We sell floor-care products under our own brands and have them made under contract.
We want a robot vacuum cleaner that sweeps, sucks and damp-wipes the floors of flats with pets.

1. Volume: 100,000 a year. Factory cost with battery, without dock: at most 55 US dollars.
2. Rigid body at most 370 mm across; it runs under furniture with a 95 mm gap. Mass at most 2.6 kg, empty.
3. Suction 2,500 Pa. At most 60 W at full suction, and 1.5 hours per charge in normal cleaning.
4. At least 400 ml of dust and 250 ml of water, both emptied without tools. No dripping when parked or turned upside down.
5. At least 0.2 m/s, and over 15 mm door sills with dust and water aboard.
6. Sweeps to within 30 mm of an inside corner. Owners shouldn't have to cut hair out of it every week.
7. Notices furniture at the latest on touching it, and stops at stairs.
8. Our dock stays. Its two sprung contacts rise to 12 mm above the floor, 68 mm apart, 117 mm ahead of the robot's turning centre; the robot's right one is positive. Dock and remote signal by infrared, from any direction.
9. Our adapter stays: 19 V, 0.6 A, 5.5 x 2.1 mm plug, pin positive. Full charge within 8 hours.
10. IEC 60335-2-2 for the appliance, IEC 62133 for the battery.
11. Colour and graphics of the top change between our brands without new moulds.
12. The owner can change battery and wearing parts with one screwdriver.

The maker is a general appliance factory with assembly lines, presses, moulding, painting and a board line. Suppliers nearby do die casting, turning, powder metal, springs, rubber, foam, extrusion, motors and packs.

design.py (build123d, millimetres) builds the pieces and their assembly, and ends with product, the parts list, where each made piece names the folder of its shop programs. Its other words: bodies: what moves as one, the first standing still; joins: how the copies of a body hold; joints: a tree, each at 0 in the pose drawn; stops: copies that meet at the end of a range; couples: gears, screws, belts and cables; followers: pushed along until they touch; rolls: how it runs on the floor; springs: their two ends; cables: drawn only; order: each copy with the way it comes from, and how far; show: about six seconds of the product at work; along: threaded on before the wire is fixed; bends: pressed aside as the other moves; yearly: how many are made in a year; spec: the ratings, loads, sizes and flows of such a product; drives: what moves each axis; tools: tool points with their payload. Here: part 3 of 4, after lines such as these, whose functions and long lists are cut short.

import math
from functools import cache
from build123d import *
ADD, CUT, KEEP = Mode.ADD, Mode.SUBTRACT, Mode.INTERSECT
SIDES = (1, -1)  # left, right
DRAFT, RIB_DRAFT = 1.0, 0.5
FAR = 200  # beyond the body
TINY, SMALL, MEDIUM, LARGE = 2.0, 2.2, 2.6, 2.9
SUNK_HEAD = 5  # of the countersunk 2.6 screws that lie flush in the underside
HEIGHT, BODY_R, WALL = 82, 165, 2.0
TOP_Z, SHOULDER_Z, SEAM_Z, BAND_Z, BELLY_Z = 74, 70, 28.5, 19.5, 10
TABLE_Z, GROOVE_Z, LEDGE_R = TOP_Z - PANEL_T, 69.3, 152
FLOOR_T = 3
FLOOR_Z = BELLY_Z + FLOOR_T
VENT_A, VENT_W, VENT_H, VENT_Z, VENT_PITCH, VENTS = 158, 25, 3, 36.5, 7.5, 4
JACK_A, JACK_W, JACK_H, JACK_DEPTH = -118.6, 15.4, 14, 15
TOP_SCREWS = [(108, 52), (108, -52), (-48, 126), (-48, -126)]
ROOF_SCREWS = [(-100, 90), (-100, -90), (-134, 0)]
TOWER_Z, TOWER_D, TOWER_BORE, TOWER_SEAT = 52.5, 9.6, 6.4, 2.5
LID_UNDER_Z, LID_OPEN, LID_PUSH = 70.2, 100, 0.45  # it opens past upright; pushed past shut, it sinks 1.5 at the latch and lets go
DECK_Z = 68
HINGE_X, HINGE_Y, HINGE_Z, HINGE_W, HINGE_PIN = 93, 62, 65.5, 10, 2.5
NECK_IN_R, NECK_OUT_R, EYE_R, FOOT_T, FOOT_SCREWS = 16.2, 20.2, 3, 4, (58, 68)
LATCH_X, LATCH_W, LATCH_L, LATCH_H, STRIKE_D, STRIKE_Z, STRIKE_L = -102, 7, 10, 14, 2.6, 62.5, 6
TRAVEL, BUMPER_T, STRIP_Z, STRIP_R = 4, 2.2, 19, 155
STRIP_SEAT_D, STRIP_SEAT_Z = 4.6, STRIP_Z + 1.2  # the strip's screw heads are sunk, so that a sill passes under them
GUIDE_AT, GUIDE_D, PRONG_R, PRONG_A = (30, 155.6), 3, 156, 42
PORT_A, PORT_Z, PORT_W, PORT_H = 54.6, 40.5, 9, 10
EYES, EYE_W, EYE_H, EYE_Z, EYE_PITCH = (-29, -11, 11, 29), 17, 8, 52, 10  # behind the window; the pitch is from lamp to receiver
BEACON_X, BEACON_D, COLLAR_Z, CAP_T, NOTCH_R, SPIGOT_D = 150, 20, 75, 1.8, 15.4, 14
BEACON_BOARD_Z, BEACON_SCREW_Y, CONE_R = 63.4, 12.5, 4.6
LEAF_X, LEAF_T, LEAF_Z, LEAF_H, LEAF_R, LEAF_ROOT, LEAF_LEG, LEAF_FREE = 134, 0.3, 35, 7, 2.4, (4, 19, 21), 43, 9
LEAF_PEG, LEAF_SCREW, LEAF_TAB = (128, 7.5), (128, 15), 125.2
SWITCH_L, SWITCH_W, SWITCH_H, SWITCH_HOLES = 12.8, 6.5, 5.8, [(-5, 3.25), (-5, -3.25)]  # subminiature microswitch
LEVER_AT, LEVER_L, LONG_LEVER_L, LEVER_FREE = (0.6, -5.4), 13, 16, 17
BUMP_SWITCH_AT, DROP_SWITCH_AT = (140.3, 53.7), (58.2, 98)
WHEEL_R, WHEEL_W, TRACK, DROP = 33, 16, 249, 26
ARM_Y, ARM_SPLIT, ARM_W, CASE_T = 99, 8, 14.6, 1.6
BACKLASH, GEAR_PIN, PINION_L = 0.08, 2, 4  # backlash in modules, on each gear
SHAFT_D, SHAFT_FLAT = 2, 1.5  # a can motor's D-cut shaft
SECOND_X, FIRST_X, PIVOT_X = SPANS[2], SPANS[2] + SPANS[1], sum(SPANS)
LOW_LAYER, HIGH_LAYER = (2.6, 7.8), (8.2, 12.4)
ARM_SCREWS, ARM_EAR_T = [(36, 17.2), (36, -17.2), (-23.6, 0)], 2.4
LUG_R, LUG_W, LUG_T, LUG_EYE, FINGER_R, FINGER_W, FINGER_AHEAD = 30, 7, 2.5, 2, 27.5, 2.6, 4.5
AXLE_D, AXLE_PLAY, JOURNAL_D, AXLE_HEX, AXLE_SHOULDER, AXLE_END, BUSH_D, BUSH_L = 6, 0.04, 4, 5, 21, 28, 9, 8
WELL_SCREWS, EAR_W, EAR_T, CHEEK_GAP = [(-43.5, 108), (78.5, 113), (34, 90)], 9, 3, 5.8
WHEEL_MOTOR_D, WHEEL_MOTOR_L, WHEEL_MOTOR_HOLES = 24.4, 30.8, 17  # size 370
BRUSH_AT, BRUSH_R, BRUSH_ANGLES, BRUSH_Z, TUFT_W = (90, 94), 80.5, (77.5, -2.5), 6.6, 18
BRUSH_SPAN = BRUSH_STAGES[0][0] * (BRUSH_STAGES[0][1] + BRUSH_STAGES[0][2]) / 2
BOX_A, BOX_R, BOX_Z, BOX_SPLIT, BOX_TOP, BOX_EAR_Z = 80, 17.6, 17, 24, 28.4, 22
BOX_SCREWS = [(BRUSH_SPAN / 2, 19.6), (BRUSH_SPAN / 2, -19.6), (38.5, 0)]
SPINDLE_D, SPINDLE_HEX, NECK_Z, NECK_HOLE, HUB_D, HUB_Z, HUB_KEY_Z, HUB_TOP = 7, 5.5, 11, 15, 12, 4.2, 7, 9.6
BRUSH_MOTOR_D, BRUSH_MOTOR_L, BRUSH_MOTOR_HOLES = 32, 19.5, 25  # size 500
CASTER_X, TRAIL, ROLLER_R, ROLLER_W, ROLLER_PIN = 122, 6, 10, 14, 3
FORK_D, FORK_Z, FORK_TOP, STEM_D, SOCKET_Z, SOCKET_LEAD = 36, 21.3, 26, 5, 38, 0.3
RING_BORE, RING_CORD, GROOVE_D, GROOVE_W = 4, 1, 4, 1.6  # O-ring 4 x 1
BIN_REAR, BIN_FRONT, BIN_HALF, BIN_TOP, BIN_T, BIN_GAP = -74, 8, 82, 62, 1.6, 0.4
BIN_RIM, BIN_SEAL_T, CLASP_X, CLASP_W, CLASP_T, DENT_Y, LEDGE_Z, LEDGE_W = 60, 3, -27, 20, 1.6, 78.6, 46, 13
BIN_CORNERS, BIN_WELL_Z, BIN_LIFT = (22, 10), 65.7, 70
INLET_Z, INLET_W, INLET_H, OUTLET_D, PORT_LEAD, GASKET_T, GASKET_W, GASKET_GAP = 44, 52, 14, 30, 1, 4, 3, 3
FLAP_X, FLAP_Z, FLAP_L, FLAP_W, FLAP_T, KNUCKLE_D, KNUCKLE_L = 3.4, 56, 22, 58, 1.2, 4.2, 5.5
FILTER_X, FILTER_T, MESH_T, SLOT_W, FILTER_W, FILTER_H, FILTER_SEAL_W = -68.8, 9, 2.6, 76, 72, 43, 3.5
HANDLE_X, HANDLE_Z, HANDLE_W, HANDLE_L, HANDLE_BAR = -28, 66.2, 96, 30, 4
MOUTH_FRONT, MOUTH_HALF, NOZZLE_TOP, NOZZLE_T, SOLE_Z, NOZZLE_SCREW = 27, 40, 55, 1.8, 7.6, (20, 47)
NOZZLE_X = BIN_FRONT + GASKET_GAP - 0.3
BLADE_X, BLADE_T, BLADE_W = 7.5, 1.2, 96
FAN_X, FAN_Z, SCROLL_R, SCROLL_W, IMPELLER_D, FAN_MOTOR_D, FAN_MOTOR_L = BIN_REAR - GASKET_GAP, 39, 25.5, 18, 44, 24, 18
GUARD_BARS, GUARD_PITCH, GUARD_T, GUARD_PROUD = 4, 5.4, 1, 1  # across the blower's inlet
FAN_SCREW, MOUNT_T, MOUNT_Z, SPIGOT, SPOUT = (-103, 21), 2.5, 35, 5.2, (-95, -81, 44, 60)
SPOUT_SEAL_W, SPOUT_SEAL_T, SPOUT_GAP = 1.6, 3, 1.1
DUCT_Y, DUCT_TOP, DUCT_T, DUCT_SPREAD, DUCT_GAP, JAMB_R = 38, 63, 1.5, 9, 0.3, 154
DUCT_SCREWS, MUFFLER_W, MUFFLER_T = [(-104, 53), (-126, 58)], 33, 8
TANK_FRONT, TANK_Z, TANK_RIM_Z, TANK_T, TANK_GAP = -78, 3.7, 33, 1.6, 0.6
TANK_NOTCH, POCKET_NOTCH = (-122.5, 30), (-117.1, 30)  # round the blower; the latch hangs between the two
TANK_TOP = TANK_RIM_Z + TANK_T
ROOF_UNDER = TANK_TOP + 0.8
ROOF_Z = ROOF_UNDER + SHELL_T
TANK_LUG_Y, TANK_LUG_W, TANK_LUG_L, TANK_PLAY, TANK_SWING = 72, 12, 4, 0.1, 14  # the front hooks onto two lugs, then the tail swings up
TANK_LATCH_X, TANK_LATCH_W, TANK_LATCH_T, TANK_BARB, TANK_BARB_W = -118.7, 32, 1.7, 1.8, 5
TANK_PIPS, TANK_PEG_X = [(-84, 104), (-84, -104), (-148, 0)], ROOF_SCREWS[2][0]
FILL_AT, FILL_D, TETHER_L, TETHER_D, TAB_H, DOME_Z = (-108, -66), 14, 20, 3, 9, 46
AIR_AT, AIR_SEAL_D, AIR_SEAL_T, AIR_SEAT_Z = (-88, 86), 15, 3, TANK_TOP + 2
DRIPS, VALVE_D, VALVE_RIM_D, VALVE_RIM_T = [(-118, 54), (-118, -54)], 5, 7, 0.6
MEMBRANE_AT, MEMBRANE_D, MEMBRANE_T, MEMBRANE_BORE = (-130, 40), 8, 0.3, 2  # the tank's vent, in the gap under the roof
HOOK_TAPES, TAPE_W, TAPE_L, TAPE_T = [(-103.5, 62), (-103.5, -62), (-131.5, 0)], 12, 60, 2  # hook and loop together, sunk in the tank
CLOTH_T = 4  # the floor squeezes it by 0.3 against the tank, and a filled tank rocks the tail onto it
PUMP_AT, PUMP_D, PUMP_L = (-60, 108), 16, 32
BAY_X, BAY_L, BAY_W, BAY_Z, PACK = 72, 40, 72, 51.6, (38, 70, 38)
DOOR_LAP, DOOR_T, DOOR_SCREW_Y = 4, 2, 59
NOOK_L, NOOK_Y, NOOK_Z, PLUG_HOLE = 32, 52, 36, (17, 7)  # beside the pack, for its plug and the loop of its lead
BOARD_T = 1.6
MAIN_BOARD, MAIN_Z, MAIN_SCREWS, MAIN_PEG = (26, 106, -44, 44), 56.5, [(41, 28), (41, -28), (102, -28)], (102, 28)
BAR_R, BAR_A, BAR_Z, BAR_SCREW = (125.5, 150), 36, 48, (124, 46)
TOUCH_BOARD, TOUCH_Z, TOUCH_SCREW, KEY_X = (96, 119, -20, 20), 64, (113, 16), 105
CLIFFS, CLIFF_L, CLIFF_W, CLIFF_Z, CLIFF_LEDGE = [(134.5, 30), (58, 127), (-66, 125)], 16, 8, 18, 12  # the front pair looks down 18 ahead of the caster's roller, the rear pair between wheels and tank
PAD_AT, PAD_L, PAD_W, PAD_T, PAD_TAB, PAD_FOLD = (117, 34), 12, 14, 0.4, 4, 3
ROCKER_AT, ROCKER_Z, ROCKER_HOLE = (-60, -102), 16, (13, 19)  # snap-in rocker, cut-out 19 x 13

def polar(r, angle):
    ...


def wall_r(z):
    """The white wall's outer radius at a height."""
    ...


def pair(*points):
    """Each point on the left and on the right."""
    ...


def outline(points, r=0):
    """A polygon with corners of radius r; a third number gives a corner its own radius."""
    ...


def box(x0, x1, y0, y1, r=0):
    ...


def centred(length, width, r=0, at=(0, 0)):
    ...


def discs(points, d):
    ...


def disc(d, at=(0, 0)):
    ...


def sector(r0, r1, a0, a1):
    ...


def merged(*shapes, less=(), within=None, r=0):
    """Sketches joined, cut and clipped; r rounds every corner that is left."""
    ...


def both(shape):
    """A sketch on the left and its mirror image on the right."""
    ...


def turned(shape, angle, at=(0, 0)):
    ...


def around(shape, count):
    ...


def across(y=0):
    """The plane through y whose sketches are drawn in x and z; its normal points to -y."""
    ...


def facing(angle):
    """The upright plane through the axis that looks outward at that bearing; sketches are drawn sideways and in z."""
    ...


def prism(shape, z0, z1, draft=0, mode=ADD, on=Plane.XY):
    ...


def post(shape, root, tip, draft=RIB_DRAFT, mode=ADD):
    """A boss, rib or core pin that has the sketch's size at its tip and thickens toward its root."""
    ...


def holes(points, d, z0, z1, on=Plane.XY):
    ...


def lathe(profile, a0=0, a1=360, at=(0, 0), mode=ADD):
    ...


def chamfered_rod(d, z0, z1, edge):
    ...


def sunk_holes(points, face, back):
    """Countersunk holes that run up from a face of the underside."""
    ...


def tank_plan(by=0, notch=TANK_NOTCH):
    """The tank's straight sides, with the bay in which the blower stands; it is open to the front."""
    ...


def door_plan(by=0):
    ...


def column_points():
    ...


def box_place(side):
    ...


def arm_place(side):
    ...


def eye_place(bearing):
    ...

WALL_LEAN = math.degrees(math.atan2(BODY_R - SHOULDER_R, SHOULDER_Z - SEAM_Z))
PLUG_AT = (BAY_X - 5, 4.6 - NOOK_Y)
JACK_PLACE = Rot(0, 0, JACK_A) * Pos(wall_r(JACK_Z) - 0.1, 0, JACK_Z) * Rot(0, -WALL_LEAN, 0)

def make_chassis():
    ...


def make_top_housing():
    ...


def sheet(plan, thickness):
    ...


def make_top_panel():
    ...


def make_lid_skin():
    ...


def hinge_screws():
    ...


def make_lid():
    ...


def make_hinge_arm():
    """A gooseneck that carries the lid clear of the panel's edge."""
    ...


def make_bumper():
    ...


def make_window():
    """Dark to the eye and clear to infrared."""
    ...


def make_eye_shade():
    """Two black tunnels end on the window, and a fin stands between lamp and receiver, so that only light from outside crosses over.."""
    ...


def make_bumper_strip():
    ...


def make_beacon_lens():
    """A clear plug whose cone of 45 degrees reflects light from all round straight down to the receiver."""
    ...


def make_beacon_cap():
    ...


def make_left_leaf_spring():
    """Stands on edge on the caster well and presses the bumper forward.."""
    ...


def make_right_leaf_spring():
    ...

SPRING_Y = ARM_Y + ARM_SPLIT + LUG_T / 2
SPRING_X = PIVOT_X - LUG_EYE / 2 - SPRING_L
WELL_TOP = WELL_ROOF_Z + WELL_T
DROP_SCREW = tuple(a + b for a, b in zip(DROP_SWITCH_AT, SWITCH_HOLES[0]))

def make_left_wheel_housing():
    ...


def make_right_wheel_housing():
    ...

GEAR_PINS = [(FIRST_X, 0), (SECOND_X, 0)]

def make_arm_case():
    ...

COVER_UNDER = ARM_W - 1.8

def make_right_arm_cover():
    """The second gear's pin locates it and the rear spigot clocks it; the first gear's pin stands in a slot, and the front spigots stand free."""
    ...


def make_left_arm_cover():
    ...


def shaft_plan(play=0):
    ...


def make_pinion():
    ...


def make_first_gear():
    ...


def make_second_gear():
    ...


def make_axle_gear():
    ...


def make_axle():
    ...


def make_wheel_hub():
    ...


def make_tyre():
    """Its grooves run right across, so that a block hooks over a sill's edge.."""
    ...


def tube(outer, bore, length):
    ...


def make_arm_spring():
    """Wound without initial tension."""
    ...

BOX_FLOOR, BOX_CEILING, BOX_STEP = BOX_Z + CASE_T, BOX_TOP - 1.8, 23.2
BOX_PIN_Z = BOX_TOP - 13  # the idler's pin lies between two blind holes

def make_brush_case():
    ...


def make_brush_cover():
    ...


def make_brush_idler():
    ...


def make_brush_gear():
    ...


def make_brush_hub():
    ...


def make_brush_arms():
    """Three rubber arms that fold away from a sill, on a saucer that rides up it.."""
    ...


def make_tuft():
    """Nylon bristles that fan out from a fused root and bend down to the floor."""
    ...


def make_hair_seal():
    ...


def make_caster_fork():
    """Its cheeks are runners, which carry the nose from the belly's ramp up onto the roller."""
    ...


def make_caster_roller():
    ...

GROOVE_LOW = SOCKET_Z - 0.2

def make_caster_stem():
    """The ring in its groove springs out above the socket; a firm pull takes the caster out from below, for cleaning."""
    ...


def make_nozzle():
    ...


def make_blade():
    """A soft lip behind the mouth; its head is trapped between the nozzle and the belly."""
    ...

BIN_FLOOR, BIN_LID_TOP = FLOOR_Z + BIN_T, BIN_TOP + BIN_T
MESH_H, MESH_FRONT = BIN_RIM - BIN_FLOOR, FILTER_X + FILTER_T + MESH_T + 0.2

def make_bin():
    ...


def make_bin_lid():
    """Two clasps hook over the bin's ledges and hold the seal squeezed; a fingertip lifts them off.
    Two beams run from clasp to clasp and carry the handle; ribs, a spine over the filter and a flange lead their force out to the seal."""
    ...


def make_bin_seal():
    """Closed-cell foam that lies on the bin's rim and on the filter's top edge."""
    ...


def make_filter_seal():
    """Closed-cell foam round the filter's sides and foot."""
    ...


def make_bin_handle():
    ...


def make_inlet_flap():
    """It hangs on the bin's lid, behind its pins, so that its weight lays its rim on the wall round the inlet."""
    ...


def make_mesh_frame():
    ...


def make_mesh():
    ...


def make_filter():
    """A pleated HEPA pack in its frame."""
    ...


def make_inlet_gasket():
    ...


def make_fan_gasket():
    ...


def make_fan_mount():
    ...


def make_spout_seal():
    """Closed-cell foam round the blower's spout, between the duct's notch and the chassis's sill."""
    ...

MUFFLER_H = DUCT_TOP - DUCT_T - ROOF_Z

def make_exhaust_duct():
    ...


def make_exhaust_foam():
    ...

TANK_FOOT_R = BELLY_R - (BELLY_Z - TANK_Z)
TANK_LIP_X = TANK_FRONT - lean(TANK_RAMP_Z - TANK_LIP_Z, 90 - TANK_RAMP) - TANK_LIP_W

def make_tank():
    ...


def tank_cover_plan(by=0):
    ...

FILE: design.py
def make_tank_cover():
    """Welded to the tank. Its latch hangs at the full tank's centre of mass, on square barbs that a thumb frees with 10 N.
    Three pips bear on the roof, and a peg in the rear screw's well takes a sill's push.."""
    x, half, seat, tip = TANK_LATCH_X, TANK_LATCH_W / 2, FLOOR_Z + TANK_PLAY, BELLY_Z + 0.2
    arm = outline([(x, TANK_RIM_Z), (x, tip), (x - TANK_LATCH_T + 0.4, tip), (x - TANK_LATCH_T, TANK_RIM_Z)])
    barb = outline([(x - 0.5, seat), (x + TANK_BARB, seat), (x + TANK_BARB, seat + 1), (x - 0.5, seat + 6)])
    peg = outline([(TANK_PEG_X + along, TANK_TOP + up) for along, up in ((-3.4, 0), (3.1, 0), (2.8, 3), (-2, 3))])
    with BuildPart() as latch:
        prism(arm, -half, half, on=across())
        for side in SIDES:
            prism(barb, side * (half - TANK_BARB_W), side * half, on=across())
        prism(box(-FAR, 0, -half, half), TANK_RIM_Z, tip, RIB_DRAFT, KEEP)
    with BuildPart() as cover:
        prism(merged(tank_cover_plan(), box(TANK_NOTCH[0] - 1, x, -half, half)), TANK_RIM_Z, TANK_TOP)
        prism(merged(tank_cover_plan(-TANK_T), less=[tank_cover_plan(-TANK_T - 1.1)]), TANK_RIM_Z, TANK_RIM_Z - 1.5)
        add(latch.part)
        prism(discs(TANK_PIPS, 3), TANK_TOP, ROOF_UNDER, 20)
        prism(peg, -TANK_T / 2, TANK_T / 2, on=across())
        prism(merged(disc(FILL_D, FILL_AT), disc(TETHER_D, (FILL_AT[0], FILL_AT[1] + TETHER_L)), disc(VALVE_D, AIR_AT), disc(MEMBRANE_BORE, MEMBRANE_AT)), TANK_RIM_Z, TANK_TOP, mode=CUT)
    return cover.part


def make_tank_plug():
    """An upright tab peels it out."""
    r, stem = FILL_D / 2, TETHER_D / 2 + 0.15
    with BuildPart() as plug:
        lathe([(0, -3.6), (r - 0.6, -3.6), (r + 0.7, -TANK_T - 0.5), (r + 0.3, -TANK_T), (r + 0.3, 0), (r + 3, 0), (r + 3, 1.5), (r - 2, 1.5), (r - 2.2, -2), (0, -2)])
        post(centred(1.6, 9, 0.6, (r + 0.8, 0)), 1.5, 1.5 + TAB_H, DRAFT)
        prism(merged(box(-2, 2, r + 1, TETHER_L), disc(TETHER_D + 3, (0, TETHER_L))), 0, 1.2)
        lathe([(0, -4.6), (stem - 0.7, -4.6), (stem + 0.4, -TANK_T - 0.4), (stem, -TANK_T), (stem, 0), (0, 0)], at=(0, TETHER_L))
    return plug.part


def make_air_seal():
    return tube(AIR_SEAL_D, VALVE_RIM_D + 1, AIR_SEAL_T)


def make_tank_vent():
    """A membrane that lets air out slowly and holds water back."""
    return sheet(disc(MEMBRANE_D), MEMBRANE_T)


def cloth_plan():
    return merged(tank_plan(-1), less=[box(TANK_LIP_X - 0.5, 0, -FAR, FAR)], within=disc(2 * TANK_FOOT_R - 2), r=2)


def make_mop_cloth():
    return sheet(cloth_plan(), CLOTH_T)


def make_hook_tape():
    return sheet(centred(TAPE_W, TAPE_L, 2), TAPE_T)


# ---------------------------------------------------------------- battery bay, contacts and boards


def make_battery_door():
    with BuildPart() as door:
        prism(door_plan(), BELLY_Z, BELLY_Z + DOOR_T)
        prism(merged(*(centred(1.2, BAY_W - 8, at=(BAY_X + x, 0)) for x in (-14, 0, 14))), BELLY_Z + DOOR_T, PACK_Z)
        sunk_holes(pair((BAY_X, DOOR_SCREW_Y)), BELLY_Z, BELLY_Z + DOOR_T)
    return door.part


PACK_Z = BELLY_Z + DOOR_T + 0.3


def cushion_plan():
    return centred(30, 50, 2)


def make_battery_cushion():
    return sheet(cushion_plan(), 2)


def pad_shape(folded):
    """A contact plate whose two tabs pass through the belly; they are folded over inside."""
    t, x, up = PAD_T, PAD_L / 2, FLOOR_T - PAD_T
    tab = [turned(sector(t, 2 * t, -90, 0), 0, (x, t)), box(x + t, x + 2 * t, t, up if folded else up + 0.75 * math.pi * t + PAD_FOLD)]
    if folded:
        tab += [turned(sector(t, 2 * t, 0, 90), 0, (x, up)), box(x - PAD_FOLD, x, FLOOR_T, FLOOR_T + t)]
    with BuildPart() as pad:
        prism(centred(PAD_L, PAD_W, 1), -t, 0)
        prism(merged(*tab, *(turned(half.mirror(Plane.XZ), 180) for half in tab)), -PAD_TAB / 2, PAD_TAB / 2, on=across())
    return pad.part


def make_charging_pad():
    return pad_shape(True)


def main_board_plan():
    return merged(box(*MAIN_BOARD, 2), less=[discs(MAIN_SCREWS + [MAIN_PEG], 2.7)])


def sensor_board_plan():
    return merged(sector(*BAR_R, -BAR_A, BAR_A), less=[discs(pair(BAR_SCREW), 2.7)], r=1)


def touch_board_plan():
    return merged(box(*TOUCH_BOARD, 2), less=[discs(pair(TOUCH_SCREW), 2.4)])


def beacon_board_plan():
    return merged(centred(12, 32, 2, (BEACON_X, 0)), less=[discs(pair((BEACON_X, BEACON_SCREW_Y)), 2.4)])


def make_main_board():
    return sheet(main_board_plan(), BOARD_T)


def make_sensor_board():
    return sheet(sensor_board_plan(), BOARD_T)


def make_touch_board():
    return sheet(touch_board_plan(), BOARD_T)


def make_beacon_board():
    return sheet(beacon_board_plan(), BOARD_T)


def make_key_pad():
    """Conductive foam that carries the touch key's field up to the top."""
    return sheet(centred(10, 10, 1), 5)




def pan_screw(d, length, head, height, point):
    r, top = d / 2, 0.33 * head
    with BuildPart() as screw:
        lathe([(0, -length), (r - point * 0.5, -length), (r, point - length), (r, 0), (head / 2, 0), (head / 2, 0.55 * height), (top, height), (0, height)])
        prism(merged(centred(0.55 * head, 0.13 * head), centred(0.13 * head, 0.55 * head)), height, 0.45 * height, mode=CUT)
    return screw.part


def make_tapping_screw(d, length):
    return pan_screw(d, length, 1.9 * d, 0.83 * d, 0.8 * d)


def make_pin(d, length):
    with BuildPart() as pin:
        chamfered_rod(d, 0, length, d / 10)
    return pin.part


def make_sunk_screw(d, length):
    """Countersunk; its origin is the middle of the head's face."""
    r, head = d / 2, SUNK_HEAD / 2
    with BuildPart() as screw:
        lathe([(0, -length), (0.2 * r, -length), (r, 0.8 * d - length), (r, r - head), (head, 0), (0, 0)])
        prism(merged(centred(head, 0.6), centred(0.6, head)), 0, -1, mode=CUT)
    return screw.part


def make_caster_ring():
    with BuildPart() as ring:
        Torus((RING_BORE + RING_CORD) / 2, RING_CORD / 2)
    return ring.part


def make_valve():
    """A silicone grommet whose cross-slit diaphragm opens at 2 kPa, seven times the full tank's head. It grips a wall that lies under z = 0."""
    r, rim, t = VALVE_D / 2, VALVE_RIM_D / 2, VALVE_RIM_T
    with BuildPart() as valve:
        lathe([(0, -TANK_T - t), (r, -TANK_T - t), (rim - 0.4, -TANK_T), (r + 0.1, -TANK_T), (r + 0.1, 0), (rim, 0), (rim, t), (r - 0.8, t), (r - 0.8, -TANK_T - 0.2), (0, -TANK_T - 0.2)])
        prism(merged(centred(2.6, 0.1), centred(0.1, 2.6)), -TANK_T, -TANK_T - t, mode=CUT)
    return valve.part


def can_motor(d, length, spacing):
    """The can with its magnets, tapped face and two solder tags; the shaft points along z from the face."""
    with BuildPart() as can:
        chamfered_rod(d, -length, 0, 0.6)
        prism(disc(6.4), 0, 1.2)
        prism(disc(0.55 * d + 0.6), 2 - length, -4, mode=CUT)
        holes([(0, 0)], SHAFT_D + 0.04, -length, 2)
        holes([(0, way * spacing / 2) for way in SIDES], 2.5, -4, 0)
        prism(both(centred(2, 0.5, at=(0, d / 2 - 3))), -length, -length - 3)
    return can.part


def rotor(d, length, front, tail):
    with BuildPart() as armature:
        prism(disc(SHAFT_D), -length - tail, front - PINION_L)
        prism(shaft_plan(), front - PINION_L, front)
        prism(disc(0.55 * d), 2.2 - length, -4.2)
    return armature.part


ENCODER_Z = -WHEEL_MOTOR_L - 3


def make_wheel_motor():
    with BuildPart() as motor:
        add(can_motor(WHEEL_MOTOR_D, WHEEL_MOTOR_L, WHEEL_MOTOR_HOLES))
        prism(merged(disc(WHEEL_MOTOR_D - 1), less=[disc(4)]), ENCODER_Z + 1.2, ENCODER_Z)  # Hall board
        prism(merged(centred(3, 4, at=(8.5, 0)), centred(4, 9, at=(-9, 0))), ENCODER_Z, ENCODER_Z - 3.5)  # its sensor and socket
    return motor.part


def make_wheel_rotor():
    with BuildPart() as armature:
        add(rotor(WHEEL_MOTOR_D, WHEEL_MOTOR_L, LOW_LAYER[0] + PINION_L, 6.5))
        prism(disc(12), ENCODER_Z - 0.7, ENCODER_Z - 3.2)  # magnet disc
    return armature.part


def make_brush_motor():
    return can_motor(BRUSH_MOTOR_D, BRUSH_MOTOR_L, BRUSH_MOTOR_HOLES)


def make_brush_rotor():
    return rotor(BRUSH_MOTOR_D, BRUSH_MOTOR_L, 1.5 + PINION_L, 0)


def make_blower():
    """Scroll, spout, motor can and mounting plate; its origin is the middle of the inlet, whose bars keep a finger off the impeller while the bin is out."""
    x0, x1, low, top = SPOUT[0] - FAN_X, SPOUT[1] - FAN_X, SPOUT[2] - FAN_Z, SPOUT[3] - FAN_Z
    tail, axis = -SCROLL_W - FAN_MOTOR_L, facing(0)
    ears = pair((FAN_SCREW[0] - FAN_X, FAN_SCREW[1]))
    bars = [centred(GUARD_T, OUTLET_D, at=((k - (GUARD_BARS - 1) / 2) * GUARD_PITCH, 0)) for k in range(GUARD_BARS)]
    with BuildPart() as blower:
        prism(disc(2 * SCROLL_R), -SCROLL_W, 0, on=axis)
        prism(box(0, DUCT_Y + 3, low, top), x0, x1, on=axis)
        prism(disc(FAN_MOTOR_D), tail, -SCROLL_W, on=axis)
        prism(merged(box(ears[0][0] - 4.5, -SCROLL_W + 1, -SCROLL_R + 0.5, SCROLL_R - 0.5, 2), less=[discs(ears, SPIGOT + 0.25)]), -2, 0)
        prism(disc(2 * SCROLL_R - 2.6, (0.3, 0)), 1.4 - SCROLL_W, -1.4, mode=CUT, on=axis)
        prism(box(0, DUCT_Y + 4, low + 1.2, top - 1.2), x0 + 1.2, x1 - 1.2, mode=CUT, on=axis)
        holes([(0, 0)], OUTLET_D - 4, -2, 0, axis)
        holes([(0, 0)], FAN_MOTOR_D - 7, tail + 2.5, -SCROLL_W - 1.5, axis)
        holes([(0, 0)], 3.04, tail + 0.5, 0, axis)
        prism(merged(*bars, within=disc(OUTLET_D - 2)), -1.4, GUARD_PROUD, on=axis)
    return blower.part


def make_impeller():
    tail, axis, r = -SCROLL_W - FAN_MOTOR_L, facing(0), IMPELLER_D / 2
    vanes = around(outline([polar(11, 0), polar(16.5, 24), polar(r - 0.2, 44), polar(r - 0.2, 47), polar(16.5, 28), polar(11, 6)]), 9)
    with BuildPart() as impeller:
        prism(disc(IMPELLER_D), 2 - SCROLL_W, 3.2 - SCROLL_W, on=axis)
        prism(vanes, 3.2 - SCROLL_W, -3, on=axis)
        prism(merged(disc(IMPELLER_D), less=[disc(OUTLET_D - 4)]), -3, -2, on=axis)
        prism(disc(3), tail + 0.7, -10, on=axis)
        prism(disc(FAN_MOTOR_D - 7.6), tail + 2.7, -SCROLL_W - 1.7, on=axis)
    return impeller.part


def make_microswitch():
    with BuildPart() as switch:
        prism(merged(box(-SWITCH_W, 0, -SWITCH_L / 2, SWITCH_L / 2), *(box(-SWITCH_W - 3, -SWITCH_W, y - 0.25, y + 0.25) for y in (-5.08, 0, 5.08))), 0, SWITCH_H)
        for z in (0, SWITCH_H - 0.9):
            prism(disc(2, LEVER_AT), z, z + 0.9)
        holes([LEVER_AT], 1.6, 0.9, SWITCH_H - 0.9)
        prism(disc(0.8, LEVER_AT), 0, SWITCH_H)
        holes(SWITCH_HOLES, TINY + 0.1, 0, SWITCH_H)
    return switch.part


def make_switch_lever(length):
    with BuildPart() as lever:
        prism(merged(disc(1.4), box(-0.15, 0.15, 0, length), less=[disc(0.86)]), 1, SWITCH_H - 1)
    return lever.part


def make_latch():
    with BuildPart() as latch:
        prism(centred(LATCH_W, LATCH_L), -LATCH_H, 0)
        prism(centred(LATCH_W + 2, LATCH_L + 2, 1), 0, 1)
        prism(centred(LATCH_W - 2, LATCH_L + 1.2), -WALL, -WALL - 2, 16)
        prism(centred(LATCH_W - 2, LATCH_L - 3), -9, 1, mode=CUT)
    return latch.part


def make_latch_jaws():
    grip, y = STRIKE_Z + 1.8 - DECK_Z, STRIKE_D / 2 + 0.02
    jaw = [(0, -9), (2.6, -9), (2.6, grip + 1.6), (2.2, grip + 1.6), (y, grip + 0.5), (y, grip), (1.9, grip - 0.9), (1.9, -8.2), (0, -8.2)]
    with BuildPart() as jaws:
        prism(both(turned(outline(jaw), 90)), -2, 2, on=Plane((0, 0, 0), (0, 0, -1), (1, 0, 0)))
    return jaws.part


def make_battery():
    length, width, height = PACK
    with BuildPart() as pack:
        prism(box(-length / 2, length / 2, 0, height, 9), -width / 2, width / 2, on=across())
        prism(box(1.5, 10, -15, width / 2), 0, -0.2)  # its pull tab, folded flat
    return pack.part


def make_jack():
    """DC socket for a 5.5 x 2.1 plug, with a square face that the housing's notch traps."""
    axis = facing(0)
    with BuildPart() as jack:
        prism(centred(JACK_W, JACK_H - 0.5), -2.5, 0, on=axis)
        prism(centred(JACK_W + 3.6, JACK_H - 1.6), -3.9, -2.5, on=axis)
        prism(centred(9, 10), -JACK_DEPTH, -3.9, on=axis)
        holes([(0, 0)], 6.3, -10, 0, axis)
        prism(disc(2), -10, -1.5, on=axis)
        prism(merged(*(centred(0.4, 2.5, at=(way * 2.5, 0)) for way in SIDES)), -JACK_DEPTH - 3, -JACK_DEPTH, on=axis)
    return jack.part

def make_rocker():
    width, length = ROCKER_HOLE[0] - 0.2, ROCKER_HOLE[1] - 0.2
    with BuildPart() as rocker:
        prism(centred(15, 21, 1), -2, 0)
        prism(centred(width, length), 0, 11)
        prism(centred(6, length + 1.2), WALL, WALL + 3, 11)
        prism(outline([(-8, -2), (8, -2), (8, -5), (0, -3)]), -5, 5, on=facing(0))
        prism(both(centred(4.8, 0.8, at=(0, 3.5))), 11, 17)
    return rocker.part


def make_battery_plug():
    """A five-way pair of 3.0 pitch: the socket snaps into the nook's ceiling, and the pack's plug latches into it from below."""
    length, width = (size - 0.2 for size in PLUG_HOLE)
    with BuildPart() as plug:
        prism(centred(length, width), -12, 9)
        prism(centred(length + 3, width + 1.4), -1.2, 0)
        prism(centred(length + 1.2, 4), WALL, WALL + 3, 11)
    return plug.part


def make_cliff_sensor():
    with BuildPart() as sensor:
        prism(centred(CLIFF_W, CLIFF_L, 1), BELLY_Z + 0.3, CLIFF_Z)
        prism(centred(4, CLIFF_L + 1.3), CLIFF_LEDGE, BELLY_Z + 0.3, 21)  # its two barbs
        prism(centred(CLIFF_W + 2, CLIFF_L + 2, 1), CLIFF_Z, CLIFF_Z + 1.6)
        prism(centred(4, 7), CLIFF_Z + 1.6, CLIFF_Z + 5)
        holes(pair((0, 4)), 5, BELLY_Z, BELLY_Z + 3)
    return sensor.part


def make_wall_sensor():
    with BuildPart() as sensor:
        prism(centred(PORT_W - 0.2, PORT_H - 0.8, 0.5), 0, 2.8)
        prism(centred(PORT_W + 2, PORT_H + 4, 1), -3.5, 0)
        holes([(way * 2.1, 0) for way in SIDES], 3.1, 1.3, 2.8)
    return sensor.part


def make_pump():
    """It presses air into the top of the tank and never meets the water."""
    with BuildPart() as pump:
        chamfered_rod(PUMP_D, 0, PUMP_L, 0.5)
        prism(disc(3), PUMP_L, PUMP_L + 4.5)
        holes([(0, 0)], 1.4, PUMP_L - 2, PUMP_L + 4.5)
        prism(both(centred(2, 0.5, at=(4, 4))), PUMP_L, PUMP_L + 2.5)
    return pump.part


# ---------------------------------------------------------------- places

FLIP = Rot(180, 0, 0)
LEFT_ARM, RIGHT_ARM = ARMS = [arm_place(side) for side in SIDES]
BOXES = [box_place(side) for side in SIDES]
BRUSHES = [Pos(BRUSH_AT[0], side * BRUSH_AT[1]) * Rot(0, 0, angle) for side, angle in zip(SIDES, BRUSH_ANGLES)]
CASTER = Pos(CASTER_X, 0)
FAN = Pos(FAN_X, 0, FAN_Z)
WALL_SENSOR = Rot(0, 0, PORT_A) * Pos(wall_r(PORT_Z) - BUMPER_T - 0.08, 0, PORT_Z) * Rot(0, -WALL_LEAN, 0) * facing(0).location
FILTER_Z, MESH_Z = BIN_RIM - FILTER_H / 2, BIN_FLOOR + MESH_H / 2


def lying(x, y, z, flipped):
    """A microswitch that lies flat on the level z, either way up."""
    return Pos(x, y, z + SWITCH_H * flipped) * Rot(180 * flipped, 0, 0)


BUMP_SWITCHES = [lying(BUMP_SWITCH_AT[0], side * BUMP_SWITCH_AT[1], BAR_Z + BOARD_T, side < 0) for side in SIDES]
DROP_SWITCHES = [lying(DROP_SWITCH_AT[0], side * DROP_SWITCH_AT[1], WELL_TOP, side < 0) for side in SIDES]


def upright(x, y, z):
    """A flat piece that stands across the robot, its thickness pointing forward."""
    return Pos(x, y, z) * facing(0).location


def pin_across(x, y, z, length):
    return Pos(x, y - length / 2, z) * Rot(-90, 0, 0)


if __name__ == "__main__":
    small_screw, arm_screw, medium_screw, long_screw, top_screw = (make_tapping_screw(d, length) for d, length in ((SMALL, 6.5), (SMALL, 9.5), (MEDIUM, 8), (MEDIUM, 12), (LARGE, 9.5)))
    motor_screw, wheel_screw = pan_screw(2.5, 5, 5, 2.1, 0.3), pan_screw(3, 8, 5.6, 2.4, 0.36)
    sunk_screw, housing_screw = make_sunk_screw(MEDIUM, 8), make_tapping_screw(MEDIUM, 10)
    eye_shade, brush_arms, valve = make_eye_shade(), make_brush_arms(), make_valve()
    switch_screw, washer, long_lever = make_tapping_screw(TINY, 10), tube(7, 3.2, 0.5), make_switch_lever(LONG_LEVER_L)
    arm_pin, box_pin, hinge_pin, handle_pin = make_pin(GEAR_PIN, 14), make_pin(GEAR_PIN, 12), make_pin(HINGE_PIN, 16), make_pin(GEAR_PIN, 8)
    hinge_arm, arm_case, pinion, first_gear, second_gear, axle_gear = make_hinge_arm(), make_arm_case(), make_pinion(), make_first_gear(), make_second_gear(), make_axle_gear()
    axle, bush, wheel_hub, tyre, arm_spring = make_axle(), tube(BUSH_D, AXLE_D, BUSH_L), make_wheel_hub(), make_tyre(), make_arm_spring()
    wheel_motor, wheel_rotor, brush_motor, brush_rotor = make_wheel_motor(), make_wheel_rotor(), make_brush_motor(), make_brush_rotor()
    brush_case, brush_cover, brush_idler, brush_gear = make_brush_case(), make_brush_cover(), make_brush_idler(), make_brush_gear()
    brush_hub, tuft, hair_seal, fan_mount, hook_tape = make_brush_hub(), make_tuft(), make_hair_seal(), make_fan_mount(), make_hook_tape()
    switch, lever, cliff_sensor, charging_pad = make_microswitch(), make_switch_lever(LEVER_L), make_cliff_sensor(), make_charging_pad()
    assembly = Compound(children=[
        Pos() * make_chassis(),  # Chassis-1
        Pos() * make_top_housing(),  # Top housing-1
        Pos(0, 0, TABLE_Z) * make_top_panel(),  # Top panel-1
        *[Pos(*at, TOWER_Z - TOWER_SEAT) * FLIP * top_screw for at in TOP_SCREWS + ROOF_SCREWS],  # Top screw
        Pos() * make_lid(),  # Lid-1
        Pos(0, 0, TABLE_Z) * make_lid_skin(),  # Lid skin-1
        *[Pos(HINGE_X, side * HINGE_Y, HINGE_Z) * Rot(90, 0, 0) * hinge_arm for side in SIDES],  # Hinge arm
        *[pin_across(HINGE_X, side * HINGE_Y, HINGE_Z, 16) * hinge_pin for side in SIDES],  # Hinge pin
        *[Pos(*at, HINGE_Z - FOOT_T) * FLIP * arm_screw for at in hinge_screws()],  # Hinge screw
        Pos(LATCH_X, 0, DECK_Z) * make_latch(),  # Push latch-1
        Pos(LATCH_X, 0, DECK_Z) * make_latch_jaws(),  # Latch jaws-1
        Pos() * make_bumper(),  # Bumper-1
        Pos() * make_window(),  # Window-1
        *[eye_place(bearing) * eye_shade for bearing in EYES],  # Eye shade
        Pos() * make_bumper_strip(),  # Bumper strip-1
        *[Pos(*at, STRIP_SEAT_Z) * FLIP * small_screw for at in column_points()],  # Strip screw
        Pos(BEACON_X, 0) * make_beacon_lens(),  # Beacon lens-1
        Pos(BEACON_X, 0) * make_beacon_cap(),  # Beacon cap-1
        Pos(0, 0, BEACON_BOARD_Z) * make_beacon_board(),  # Beacon board-1
        *[Pos(*at, BEACON_BOARD_Z) * FLIP * small_screw for at in pair((BEACON_X, BEACON_SCREW_Y))],  # Beacon screw
        WALL_SENSOR * make_wall_sensor(),  # Wall sensor-1
        Pos() * make_left_leaf_spring(),  # Left leaf spring-1
        Pos() * make_right_leaf_spring(),  # Right leaf spring-1
        *[Pos(*at, LEAF_Z + LEAF_T) * small_screw for at in pair(LEAF_SCREW)],  # Leaf screw
        *[place * switch for place in BUMP_SWITCHES],  # Bumper switch
        *[place * Pos(*LEVER_AT) * Rot(0, 0, -LEVER_FREE) * lever for place in BUMP_SWITCHES],  # Bumper switch lever
        Pos() * make_left_wheel_housing(),  # Left wheel housing-1
        Pos() * make_right_wheel_housing(),  # Right wheel housing-1
        *[Pos(*at, WHEEL_R + EAR_T) * housing_screw for at in pair(*WELL_SCREWS)],  # Housing screw
        *[arm * arm_case for arm in ARMS],  # Arm case
        LEFT_ARM * make_left_arm_cover(),  # Left arm cover-1
        RIGHT_ARM * make_right_arm_cover(),  # Right arm cover-1
        *[arm * Pos(*at, ARM_SPLIT + ARM_EAR_T) * arm_screw for at in ARM_SCREWS for arm in ARMS],  # Arm screw
        *[arm * Pos(PIVOT_X, 0) * wheel_motor for arm in ARMS],  # Wheel motor
        *[arm * Pos(PIVOT_X, 0) * Rot(0, 0, 180) * wheel_rotor for arm in ARMS],  # Wheel motor rotor
        *[arm * Pos(PIVOT_X, way * WHEEL_MOTOR_HOLES / 2, WALL) * motor_screw for way in SIDES for arm in ARMS],  # Wheel motor screw
        *[arm * Pos(PIVOT_X, 0, LOW_LAYER[0]) * Rot(0, 0, 180) * pinion for arm in ARMS],  # Pinion
        *[arm * Pos(*at) * arm_pin for at in GEAR_PINS for arm in ARMS],  # Gear pin
        *[arm * Pos(FIRST_X, 0) * first_gear for arm in ARMS],  # First gear
        *[arm * Pos(SECOND_X, 0) * second_gear for arm in ARMS],  # Second gear
        *[arm * axle_gear for arm in ARMS],  # Axle gear
        *[arm * axle for arm in ARMS],  # Axle
        *[arm * Pos(0, 0, COVER_UNDER) * bush for arm in ARMS],  # Axle bush
        *[arm * wheel_hub for arm in ARMS],  # Wheel hub
        *[arm * tyre for arm in ARMS],  # Tyre
        *[arm * Pos(0, 0, AXLE_END + WALL) * wheel_screw for arm in ARMS],  # Wheel screw
        *[upright(SPRING_X, side * SPRING_Y, WHEEL_R + LUG_R) * arm_spring for side in SIDES],  # Arm spring
        *[place * switch for place in DROP_SWITCHES],  # Drop switch
        *[place * Pos(*LEVER_AT) * Rot(0, 0, -LEVER_FREE) * long_lever for place in DROP_SWITCHES],  # Drop switch lever
        *[Pos(*at, WELL_TOP + SWITCH_H) * switch_screw for at in pair(DROP_SCREW)],  # Drop switch screw
        *[place * brush_case for place in BOXES],  # Brush case
        *[place * brush_cover for place in BOXES],  # Brush cover
        *[place * Pos(*at, BOX_SPLIT + ARM_EAR_T) * long_screw for at in BOX_SCREWS for place in BOXES],  # Brush case screw
        *[place * Pos(0, 0, BOX_TOP) * FLIP * brush_motor for place in BOXES],  # Brush motor
        *[place * Pos(0, 0, BOX_TOP) * FLIP * brush_rotor for place in BOXES],  # Brush motor rotor
        *[place * Pos(0, way * BRUSH_MOTOR_HOLES / 2, BOX_CEILING) * FLIP * motor_screw for way in SIDES for place in BOXES],  # Brush motor screw
        *[place * Pos(0, 0, BOX_TOP - 1.5 - PINION_L) * pinion for place in BOXES],  # Pinion
        *[place * Pos(BRUSH_SPAN, 0, BOX_PIN_Z) * box_pin for place in BOXES],  # Idler pin
        *[place * Pos(BRUSH_SPAN, 0) * brush_idler for place in BOXES],  # Brush idler
        *[place * brush_gear for place in BOXES],  # Brush gear
        *[place * Pos(0, 0, NECK_Z - 1.4) * hair_seal for place in BOXES],  # Hair seal
        *[place * brush_hub for place in BRUSHES],  # Brush hub
        *[place * brush_arms for place in BRUSHES],  # Brush arms
        *[place * Rot(0, 0, 120 * k) * tuft for k in range(3) for place in BRUSHES],  # Tuft
        *[place * Pos(0, 0, HUB_Z) * FLIP * sunk_screw for place in BRUSHES],  # Brush screw
        CASTER * make_caster_fork(),  # Caster fork-1
        CASTER * make_caster_stem(),  # Caster stem-1
        CASTER * Pos(0, 0, GROOVE_LOW + GROOVE_W / 2) * make_caster_ring(),  # Caster ring-1
        pin_across(CASTER_X - TRAIL, 0, ROLLER_R, 0) * make_caster_roller(),  # Caster roller-1
        pin_across(CASTER_X - TRAIL, 0, ROLLER_R, 20) * make_pin(ROLLER_PIN, 20),  # Roller pin-1
        Pos() * make_nozzle(),  # Nozzle-1
        Pos(BLADE_X, 0) * make_blade(),  # Blade-1
        *[Pos(*at, SOLE_Z) * FLIP * sunk_screw for at in pair(NOZZLE_SCREW)],  # Nozzle screw
        Pos(NOZZLE_X, 0, BELLY_Z) * Rot(0, RIB_DRAFT, 0) * upright(-GASKET_T, 0, INLET_Z - BELLY_Z) * make_inlet_gasket(),  # Inlet gasket-1
        Pos() * make_bin(),  # Bin-1
        Pos() * make_bin_lid(),  # Bin lid-1
        Pos(0, 0, BIN_TOP - BIN_SEAL_T) * make_bin_seal(),  # Bin seal-1
        Pos(HANDLE_X, 0, HANDLE_Z) * make_bin_handle(),  # Bin handle-1
        *[pin_across(HANDLE_X, side * (HANDLE_W / 2 - 1), HANDLE_Z, 8) * handle_pin for side in SIDES],  # Handle pin
        upright(FLAP_X, 0, FLAP_Z) * make_inlet_flap(),  # Inlet flap-1
        *[pin_across(FLAP_X, side * (FLAP_W / 2 - 1), FLAP_Z, 8) * handle_pin for side in SIDES],  # Flap pin
        upright(FILTER_X, 0, FILTER_Z) * make_filter(),  # Filter-1
        upright(FILTER_X + 1.5, 0, FILTER_Z) * make_filter_seal(),  # Filter seal-1
        upright(FILTER_X + FILTER_T + 0.2, 0, MESH_Z) * make_mesh(),  # Mesh-1
        upright(FILTER_X + FILTER_T + 0.4, 0, MESH_Z) * make_mesh_frame(),  # Mesh frame-1
        FAN * make_blower(),  # Blower-1
        FAN * make_impeller(),  # Blower impeller-1
        upright(FAN_X, 0, FAN_Z) * make_fan_gasket(),  # Fan gasket-1
        pin_across(sum(SPOUT[:2]) / 2, DUCT_Y + 1, sum(SPOUT[2:]) / 2, SPOUT_SEAL_T) * make_spout_seal(),  # Spout seal-1
        *[Pos(*at, MOUNT_Z) * fan_mount for at in pair(FAN_SCREW)],  # Fan mount
        *[Pos(*at, FAN_Z) * washer for at in pair(FAN_SCREW)],  # Blower washer
        *[Pos(*at, FAN_Z + 0.5) * medium_screw for at in pair(FAN_SCREW)],  # Blower screw
        Pos() * make_exhaust_duct(),  # Exhaust duct-1
        *[Pos(*at, DUCT_TOP) * medium_screw for at in DUCT_SCREWS],  # Duct screw
        Rot(0, 0, VENT_A) * upright(JAMB_R - MUFFLER_T, 0, ROOF_Z + MUFFLER_H / 2) * make_exhaust_foam(),  # Exhaust foam-1
        Pos() * make_tank(),  # Tank-1
        Pos() * make_tank_cover(),  # Tank cover-1
        Pos(*FILL_AT, TANK_TOP) * make_tank_plug(),  # Tank plug-1
        Pos(*AIR_AT, TANK_TOP) * valve,  # Air valve-1
        Pos(*MEMBRANE_AT, TANK_TOP) * make_tank_vent(),  # Tank vent-1
        *[Pos(*at, TANK_Z) * FLIP * valve for at in DRIPS],  # Drip valve
        Pos(*AIR_AT, AIR_SEAT_Z - AIR_SEAL_T) * make_air_seal(),  # Air seal-1
        *[Pos(*at, TANK_Z) * hook_tape for at in HOOK_TAPES],  # Hook tape
        Pos(0, 0, TANK_Z - CLOTH_T) * make_mop_cloth(),  # Mop cloth-1
        Pos(*PUMP_AT, FLOOR_Z) * make_pump(),  # Air pump-1
        Pos(BAY_X, 0, PACK_Z) * make_battery(),  # Battery-1
        Pos(BAY_X, 0, BAY_Z - 2) * make_battery_cushion(),  # Battery cushion-1
        Pos(*PLUG_AT, NOOK_Z) * make_battery_plug(),  # Battery plug-1
        Pos() * make_battery_door(),  # Battery door-1
        *[Pos(*at, BELLY_Z) * FLIP * sunk_screw for at in pair((BAY_X, DOOR_SCREW_Y))],  # Door screw
        *[Pos(*at, BELLY_Z) * charging_pad for at in pair(PAD_AT)],  # Charging pad
        JACK_PLACE * make_jack(),  # Jack-1
        Pos(*ROCKER_AT, ROCKER_Z) * make_rocker(),  # Power switch-1
        *[Pos(x, y) * Rot(0, 0, math.degrees(math.atan2(y, x))) * cliff_sensor for x, y in pair(*CLIFFS)],  # Cliff sensor
        Pos(0, 0, MAIN_Z) * make_main_board(),  # Main board-1
        *[Pos(*at, MAIN_Z + BOARD_T) * medium_screw for at in MAIN_SCREWS],  # Main board screw
        Pos(0, 0, BAR_Z) * make_sensor_board(),  # Sensor board-1
        *[Pos(*at, BAR_Z + BOARD_T) * medium_screw for at in pair(BAR_SCREW)],  # Sensor board screw
        Pos(0, 0, TOUCH_Z) * make_touch_board(),  # Touch board-1
        Pos(KEY_X, 0, TOUCH_Z + BOARD_T) * make_key_pad(),  # Key pad-1
        *[Pos(*at, TOUCH_Z) * FLIP * small_screw for at in pair(TOUCH_SCREW)],  # Touch board screw
    ])


# ---------------------------------------------------------------- the product


def made(name, material, finish, **more):
    return {name: {"folder": name.lower().replace(" ", "_"), "material": material, "finish": finish, **more}}


def bought(names, what, finish=None, **more):
    return {name: {"bought": what, **({"finish": finish} if finish else {}), **more} for name in names.split(", ")}


def copies(name, count, start=1, step=1):
    return [f"{name}-{k}" for k in range(start, count + 1, step)]


def of_side(k, *names):
    """The copies on one side (1 left, 2 right); a pair is a name and its count in the robot."""
    return [c for name in names for c in (copies(*name, k, 2) if isinstance(name, tuple) else [f"{name}-{k}"])]


def tapped_face(spacing):
    return [{"male": False, "d": 2.5, "pitch": 0.45, "from": [0, way * spacing / 2, 0], "to": [0, way * spacing / 2, -4]} for way in SIDES]


WHITE, DARK, COPPER, BLACK, IVORY = "#f6f4f6 plastic", "#2c2d34 plastic", "#b8763f paint", "black plastic", "#ece8dc plastic"
ACETAL, STEEL = "acetal (POM)", "cold-heading steel C10C"
WHEEL_MOTOR = "DC motor 370, 12 V 5000 rpm, stall 1.1 A, D-cut shaft, with Hall encoder"
BRUSH_MOTOR = "DC motor 500, 12 V 4800 rpm, stall 0.6 A, D-cut shaft"
BLOWER = "brushless fan motor 14.4 V 40 W with impeller, scroll and inlet guard, 2500 Pa, with driver and speed pulse"
MICROSWITCH, LONG_MICROSWITCH = "microswitch with hinge lever, 30 V 0.1 A", "microswitch with long hinge lever, 30 V 0.1 A"
LATCH = "push-push latch"
SUNK_THREAD = [{"male": True, "d": MEDIUM, "pitch": -1.17, "from": [0, 0, -1.2], "to": [0, 0, -8]}]

PIECES = {
    **made("Chassis", "ABS V0", DARK), **made("Top housing", "ABS", WHITE), **made("Top panel", "PC", COPPER),
    **made("Lid", "ABS", "#e6e4e8 plastic"), **made("Lid skin", "PC", COPPER), **made("Hinge arm", "PA6-GF30", BLACK),
    **made("Bumper", "ABS", WHITE), **made("Window", "PC", "#2e2830 plastic"), **made("Bumper strip", "ABS", DARK),
    **made("Beacon lens", "PC", "clear"), **made("Beacon cap", "ABS", "#ebe9ed plastic"), **made("Eye shade", "ABS", BLACK),
    **made("Left leaf spring", "stainless spring steel 301", "stainless steel", flexible=True),
    **made("Right leaf spring", "stainless spring steel 301", "stainless steel", flexible=True),
    **made("Left wheel housing", "ABS", DARK), **made("Right wheel housing", "ABS", DARK),
    **made("Arm case", "PA6", DARK), **made("Left arm cover", "PA6-GF30", DARK), **made("Right arm cover", "PA6-GF30", DARK),
    **made("Pinion", "stainless steel 420", "stainless steel"), **made("First gear", ACETAL, IVORY), **made("Second gear", "PA6", IVORY), **made("Axle gear", ACETAL, IVORY),
    **made("Axle", STEEL, "zinc steel"), **made("Wheel hub", "ABS", BLACK), **made("Tyre", "TPU", "#b9bab8 plastic"), **made("Arm spring", "spring steel", "steel"),
    **made("Brush case", "PA6 V0", DARK), **made("Brush cover", "PA6 V0", DARK), **made("Brush idler", "PA6", IVORY), **made("Brush gear", ACETAL, IVORY),
    **made("Brush hub", "PA6", BLACK), **made("Brush arms", "TPU", BLACK), **made("Hair seal", "felt", "grey felt"),
    **made("Caster fork", ACETAL, BLACK), **made("Caster roller", "PA6", WHITE), **made("Caster stem", STEEL, "zinc steel"),
    **made("Nozzle", "ABS", DARK), **made("Blade", "TPE", "grey plastic"), **made("Inlet gasket", "foam", "black foam"),
    **made("Bin", "ABS", "clear"), **made("Bin lid", "ABS", "clear"), **made("Bin handle", "ABS", BLACK), **made("Inlet flap", "ABS", "clear"),
    **made("Mesh frame", "ABS", "#e07a2c plastic"), **made("Fan gasket", "foam", "black foam"), **made("Fan mount", "rubber NR", "black rubber"),
    **made("Bin seal", "foam", "black foam"), **made("Filter seal", "foam", "black foam"),
    **made("Exhaust duct", "ABS", DARK), **made("Exhaust foam", "foam", "black foam"), **made("Spout seal", "foam", "black foam"),
    **made("Tank", "ABS", "#34363f plastic"), **made("Tank cover", "ABS", "#34363f plastic"), **made("Tank plug", "silicone", "grey rubber"),
    **made("Air seal", "foam", "black foam"), **made("Mop cloth", "felt", "#9fb4cf felt"),
    **made("Battery cushion", "foam", "black foam"), **made("Battery door", "ABS V0", DARK), **made("Charging pad", "brass C260", "nickel", set=True),
    **made("Main board", "FR4", "green plastic"), **made("Sensor board", "FR4", "green plastic"),
    **made("Touch board", "FR4", "green plastic"), **made("Beacon board", "FR4", BLACK),
    **bought("Top screw", "TAPPING 2.9x9.5"),
    **bought("Beacon screw, Leaf screw, Strip screw, Touch board screw", "TAPPING 2.2x6.5"),
    **bought("Hinge screw, Arm screw", "TAPPING 2.2x9.5"),
    **bought("Duct screw, Main board screw, Sensor board screw, Blower screw", "TAPPING 2.6x8"), **bought("Housing screw", "TAPPING 2.6x10"),
    **bought("Brush screw, Nozzle screw, Door screw", "countersunk screw for plastics 2.6 x 8", "zinc steel", material=STEEL, grams=0.3, threads=SUNK_THREAD),
    **bought("Brush case screw", "TAPPING 2.6x12"), **bought("Drop switch screw", "TAPPING 2x10"), **bought("Blower washer", "ISO7089 M3"),
    **bought("Wheel motor screw, Brush motor screw", "ISO7045 M2.5x5"), **bought("Wheel screw", "ISO7045 M3x8"),
    **bought("Hinge pin", "knurled hinge pin 2.5 x 16", "steel", material="mild steel S235", grams=0.6),
    **bought("Handle pin, Flap pin", "knurled hinge pin 2 x 8", "stainless steel", material="stainless steel 304", grams=0.2),
    **bought("Gear pin", "ground pin 2 x 14, knurled at one end", "steel", material="stainless steel 420", grams=0.35),
    **bought("Roller pin", "ground pin 3 x 20, knurled at one end", "steel", material="stainless steel 420", grams=1.1),
    **bought("Idler pin", "ISO2338 2x12"), **bought("Caster ring", "ORING 4x1"),
    **bought("Axle bush", "sintered bronze bush 6 x 9 x 8", "bronze", material="sintered bronze", grams=2),
    **bought("Wheel motor", WHEEL_MOTOR, "zinc steel", grams=40, threads=tapped_face(WHEEL_MOTOR_HOLES)), **bought("Wheel motor rotor", WHEEL_MOTOR, "steel", grams=17),
    **bought("Brush motor", BRUSH_MOTOR, "zinc steel", grams=33, threads=tapped_face(BRUSH_MOTOR_HOLES)), **bought("Brush motor rotor", BRUSH_MOTOR, "steel", grams=13),
    **bought("Blower", BLOWER, "grey plastic", grams=110), **bought("Blower impeller", BLOWER, BLACK, grams=35),
    **bought("Bumper switch", MICROSWITCH, BLACK, grams=0.6), **bought("Bumper switch lever", MICROSWITCH, "stainless steel", grams=0.1),
    **bought("Drop switch", LONG_MICROSWITCH, BLACK, grams=0.6), **bought("Drop switch lever", LONG_MICROSWITCH, "stainless steel", grams=0.1),
    **bought("Push latch", LATCH, BLACK, material=ACETAL, grams=1), **bought("Latch jaws", LATCH, BLACK, material=ACETAL, grams=0.1, flexible=True),
    **bought("Tuft", "nylon bristle tuft, 62 long", "#9c22c4 plastic", material="PA6", grams=0.6),
    **bought("Filter", "pleated HEPA air filter 72 x 43 x 9", WHITE, grams=9), **bought("Mesh", "nylon filter mesh", "grey plastic", material="PA6", grams=0.3),
    **bought("Hook tape", "hook-and-loop tape 12 x 60, the hook self-adhesive, the loop to sew on", BLACK, material="PA6", grams=0.5),
    **bought("Air valve, Drip valve", "silicone cross-slit valve for a 5 mm hole, opens at 2 kPa", "white rubber", material="silicone", grams=0.05),
    **bought("Tank vent", "self-adhesive ePTFE vent 8 x 0.3, 20 ml/min at 2 kPa, watertight to 20 kPa", WHITE, grams=0.02),
    **bought("Air pump", "diaphragm air pump 12 V 1 W, 200 ml/min at 5 kPa, with check valves", "zinc steel", grams=16),
    **bought("Battery", "lithium-ion battery pack 4S1P 18650, 14.4 V 2600 mAh, with protection board, thermistor and pull tab", "#2a62c8 plastic", grams=200),
    **bought("Battery plug", "snap-in panel socket with latching plug, 5 ways, 3.0 pitch, 5 A a way", BLACK, material="PA6", grams=3),
    **bought("Jack", "DC socket 5.5 x 2.1, 24 V 3 A, for a housing slot", "#3a3b42 plastic", grams=2),
    **bought("Power switch", "snap-in rocker switch 21 x 15, 6 A", BLACK, grams=4),
    **bought("Cliff sensor", "snap-in infrared reflex sensor 3.3 V, 16 x 8", BLACK, grams=2), **bought("Wall sensor", "infrared reflex sensor 3.3 V, 11 x 14", "#1c0e20 plastic", grams=2),
    **bought("Key pad", "conductive foam pad 10 x 10 x 5", "grey foam", material="foam", grams=0.2),
}

X, Y, Z = [1, 0, 0], [0, 1, 0], [0, 0, 1]
UP, DOWN = Z, [0, 0, -1]


def hinge(name, on, at, axis, **more):
    return {"name": name, "type": "hinge", "on": on, "moves": name, "at": list(at), "axis": list(axis), **more}


def put(names, way=UP, travel=40, **more):
    return {"put": [names] if isinstance(names, str) else names, "from": list(way), "travel": travel, **more}


BODIES = {
    "frame": ["Chassis-1"],
    "bumper": ["Bumper-1", "Window-1", "Bumper strip-1", "Beacon lens-1", "Beacon cap-1", "Beacon board-1", "Wall sensor-1", *copies("Eye shade", 4), *copies("Strip screw", 6), *copies("Beacon screw", 2)],
    "lid": ["Lid-1", "Lid skin-1", *copies("Hinge arm", 2), *copies("Hinge pin", 2), *copies("Hinge screw", 4)],
    "bin": ["Bin-1", "Bin lid-1", "Bin seal-1", "Filter-1", "Filter seal-1", "Mesh-1", "Mesh frame-1", *copies("Handle pin", 2), *copies("Flap pin", 2)],
    "bin handle": ["Bin handle-1"], "inlet flap": ["Inlet flap-1"], "fan": ["Blower impeller-1"],
    "caster swivel": ["Caster fork-1", "Caster stem-1", "Caster ring-1", "Roller pin-1"], "caster roller": ["Caster roller-1"],
}
JOINTS = [
    # The bumper floats on one pin at each end, so a hit from aside also turns it 0.7 degrees about the far pin and trips the near switch alone; only its slide is listed
    {"name": "bumper", "type": "slide", "on": "frame", "moves": "bumper", "at": [GUIDE_AT[0], 0, STRIP_Z + 1], "axis": [-1, 0, 0], "range": [0, TRAVEL]},
    # Shut, the latch holds the lid; open, its weight keeps it on its stop; between them a hand moves it
    hinge("lid", "frame", (HINGE_X, 0, HINGE_Z), Y, range=[-LID_PUSH, LID_OPEN], holds_by="hand"),
    {"name": "bin", "type": "slide", "on": "frame", "moves": "bin", "at": [(BIN_REAR + BIN_FRONT) / 2, 0, FAN_Z], "axis": Z, "range": [0, BIN_LIFT], "comes_out": True, "holds_by": "hand", "after": {"lid": LID_OPEN}},
    hinge("bin handle", "bin", (HANDLE_X, 0, HANDLE_Z), [0, -1, 0], range=[0, 180], holds_by="hand", after={"lid": LID_OPEN}),
    hinge("inlet flap", "bin", (FLAP_X, 0, FLAP_Z), Y, range=[0, 90], holds_by="load"),
    hinge("fan", "frame", (FAN_X - SCROLL_W, 0, FAN_Z), X),
    hinge("caster swivel", "frame", (CASTER_X, 0, (FORK_TOP + SOCKET_Z) / 2), Z),
    hinge("caster roller", "caster swivel", (CASTER_X - TRAIL, 0, ROLLER_R), Y),
]
STOPS = [{"joint": joint, "at": at, "between": between} for joint, at, between in [
    ("bumper", 0, ["Bumper strip-1", "Chassis-1"]), ("bumper", TRAVEL, ["Bumper-1", "Chassis-1"]),
    ("lid", -LID_PUSH, ["Lid-1", "Top housing-1"]), ("lid", LID_OPEN, ["Hinge arm-1", "Top housing-1"]), ("bin", 0, ["Bin-1", "Chassis-1"]),
    ("bin handle", 0, ["Bin handle-1", "Bin lid-1"]), ("bin handle", 180, ["Bin handle-1", "Bin lid-1"]),
    ("inlet flap", 0, ["Inlet flap-1", "Bin-1"]), ("inlet flap", 90, ["Inlet flap-1", "Bin lid-1"]),
]]
JOINS = [
    ["Top panel-1", "Top housing-1", "glue"], ["Lid skin-1", "Lid-1", "glue"], ["Push latch-1", "Top housing-1", "snap"], ["Key pad-1", "Touch board-1", "glue"],
    ["Window-1", "Bumper-1", "glue"], ["Beacon lens-1", "Bumper-1", "glue"], ["Beacon cap-1", "Beacon lens-1", "glue"], ["Wall sensor-1", "Bumper-1", "glue"],
    ["Caster stem-1", "Caster fork-1", "press"], ["Roller pin-1", "Caster fork-1", "press"],
    ["Inlet gasket-1", "Nozzle-1", "glue"], ["Fan gasket-1", "Blower-1", "glue"], ["Exhaust foam-1", "Exhaust duct-1", "glue"], ["Spout seal-1", "Blower-1", "glue"],
    ["Bin seal-1", "Bin lid-1", "glue"], ["Filter seal-1", "Filter-1", "glue"], ["Bin lid-1", "Bin-1", "snap"], ["Mesh-1", "Mesh frame-1", "weld"], ["Mesh frame-1", "Bin-1", "glue"],
    ["Tank cover-1", "Tank-1", "weld"], ["Tank cover-1", "Chassis-1", "snap"], ["Tank plug-1", "Tank cover-1", "snap"], ["Air seal-1", "Chassis-1", "glue"],
    ["Air pump-1", "Chassis-1", "glue"], ["Power switch-1", "Chassis-1", "snap"], ["Battery plug-1", "Chassis-1", "snap"], ["Battery cushion-1", "Chassis-1", "glue"],
    *([sensor, "Chassis-1", "snap"] for sensor in copies("Cliff sensor", 6)), *([shade, "Bumper-1", "glue"] for shade in copies("Eye shade", 4)),
    ["Air valve-1", "Tank cover-1", "snap"], ["Tank vent-1", "Tank cover-1", "glue"], *([name, "Tank-1", "snap"] for name in copies("Drip valve", 2)),
    # Each tape is a pair: its hook half is stuck to the tank and its loop half sewn to the cloth, which peels off for washing
    *([tape, "Tank-1", "glue"] for tape in copies("Hook tape", 3)), *(["Mop cloth-1", tape, "sew"] for tape in copies("Hook tape", 3)),
]
COUPLES, FOLLOWERS, SPRINGS, BENDS, MODULES = [], [], [], [["Latch jaws-1", "Lid-1"]], []
DRIVES = [{"joint": "fan", "by": ["Blower-1", "Blower impeller-1"], "rated": 0.012, "peak": 0.02, "speed": 24000 * 6, "brake": False}]
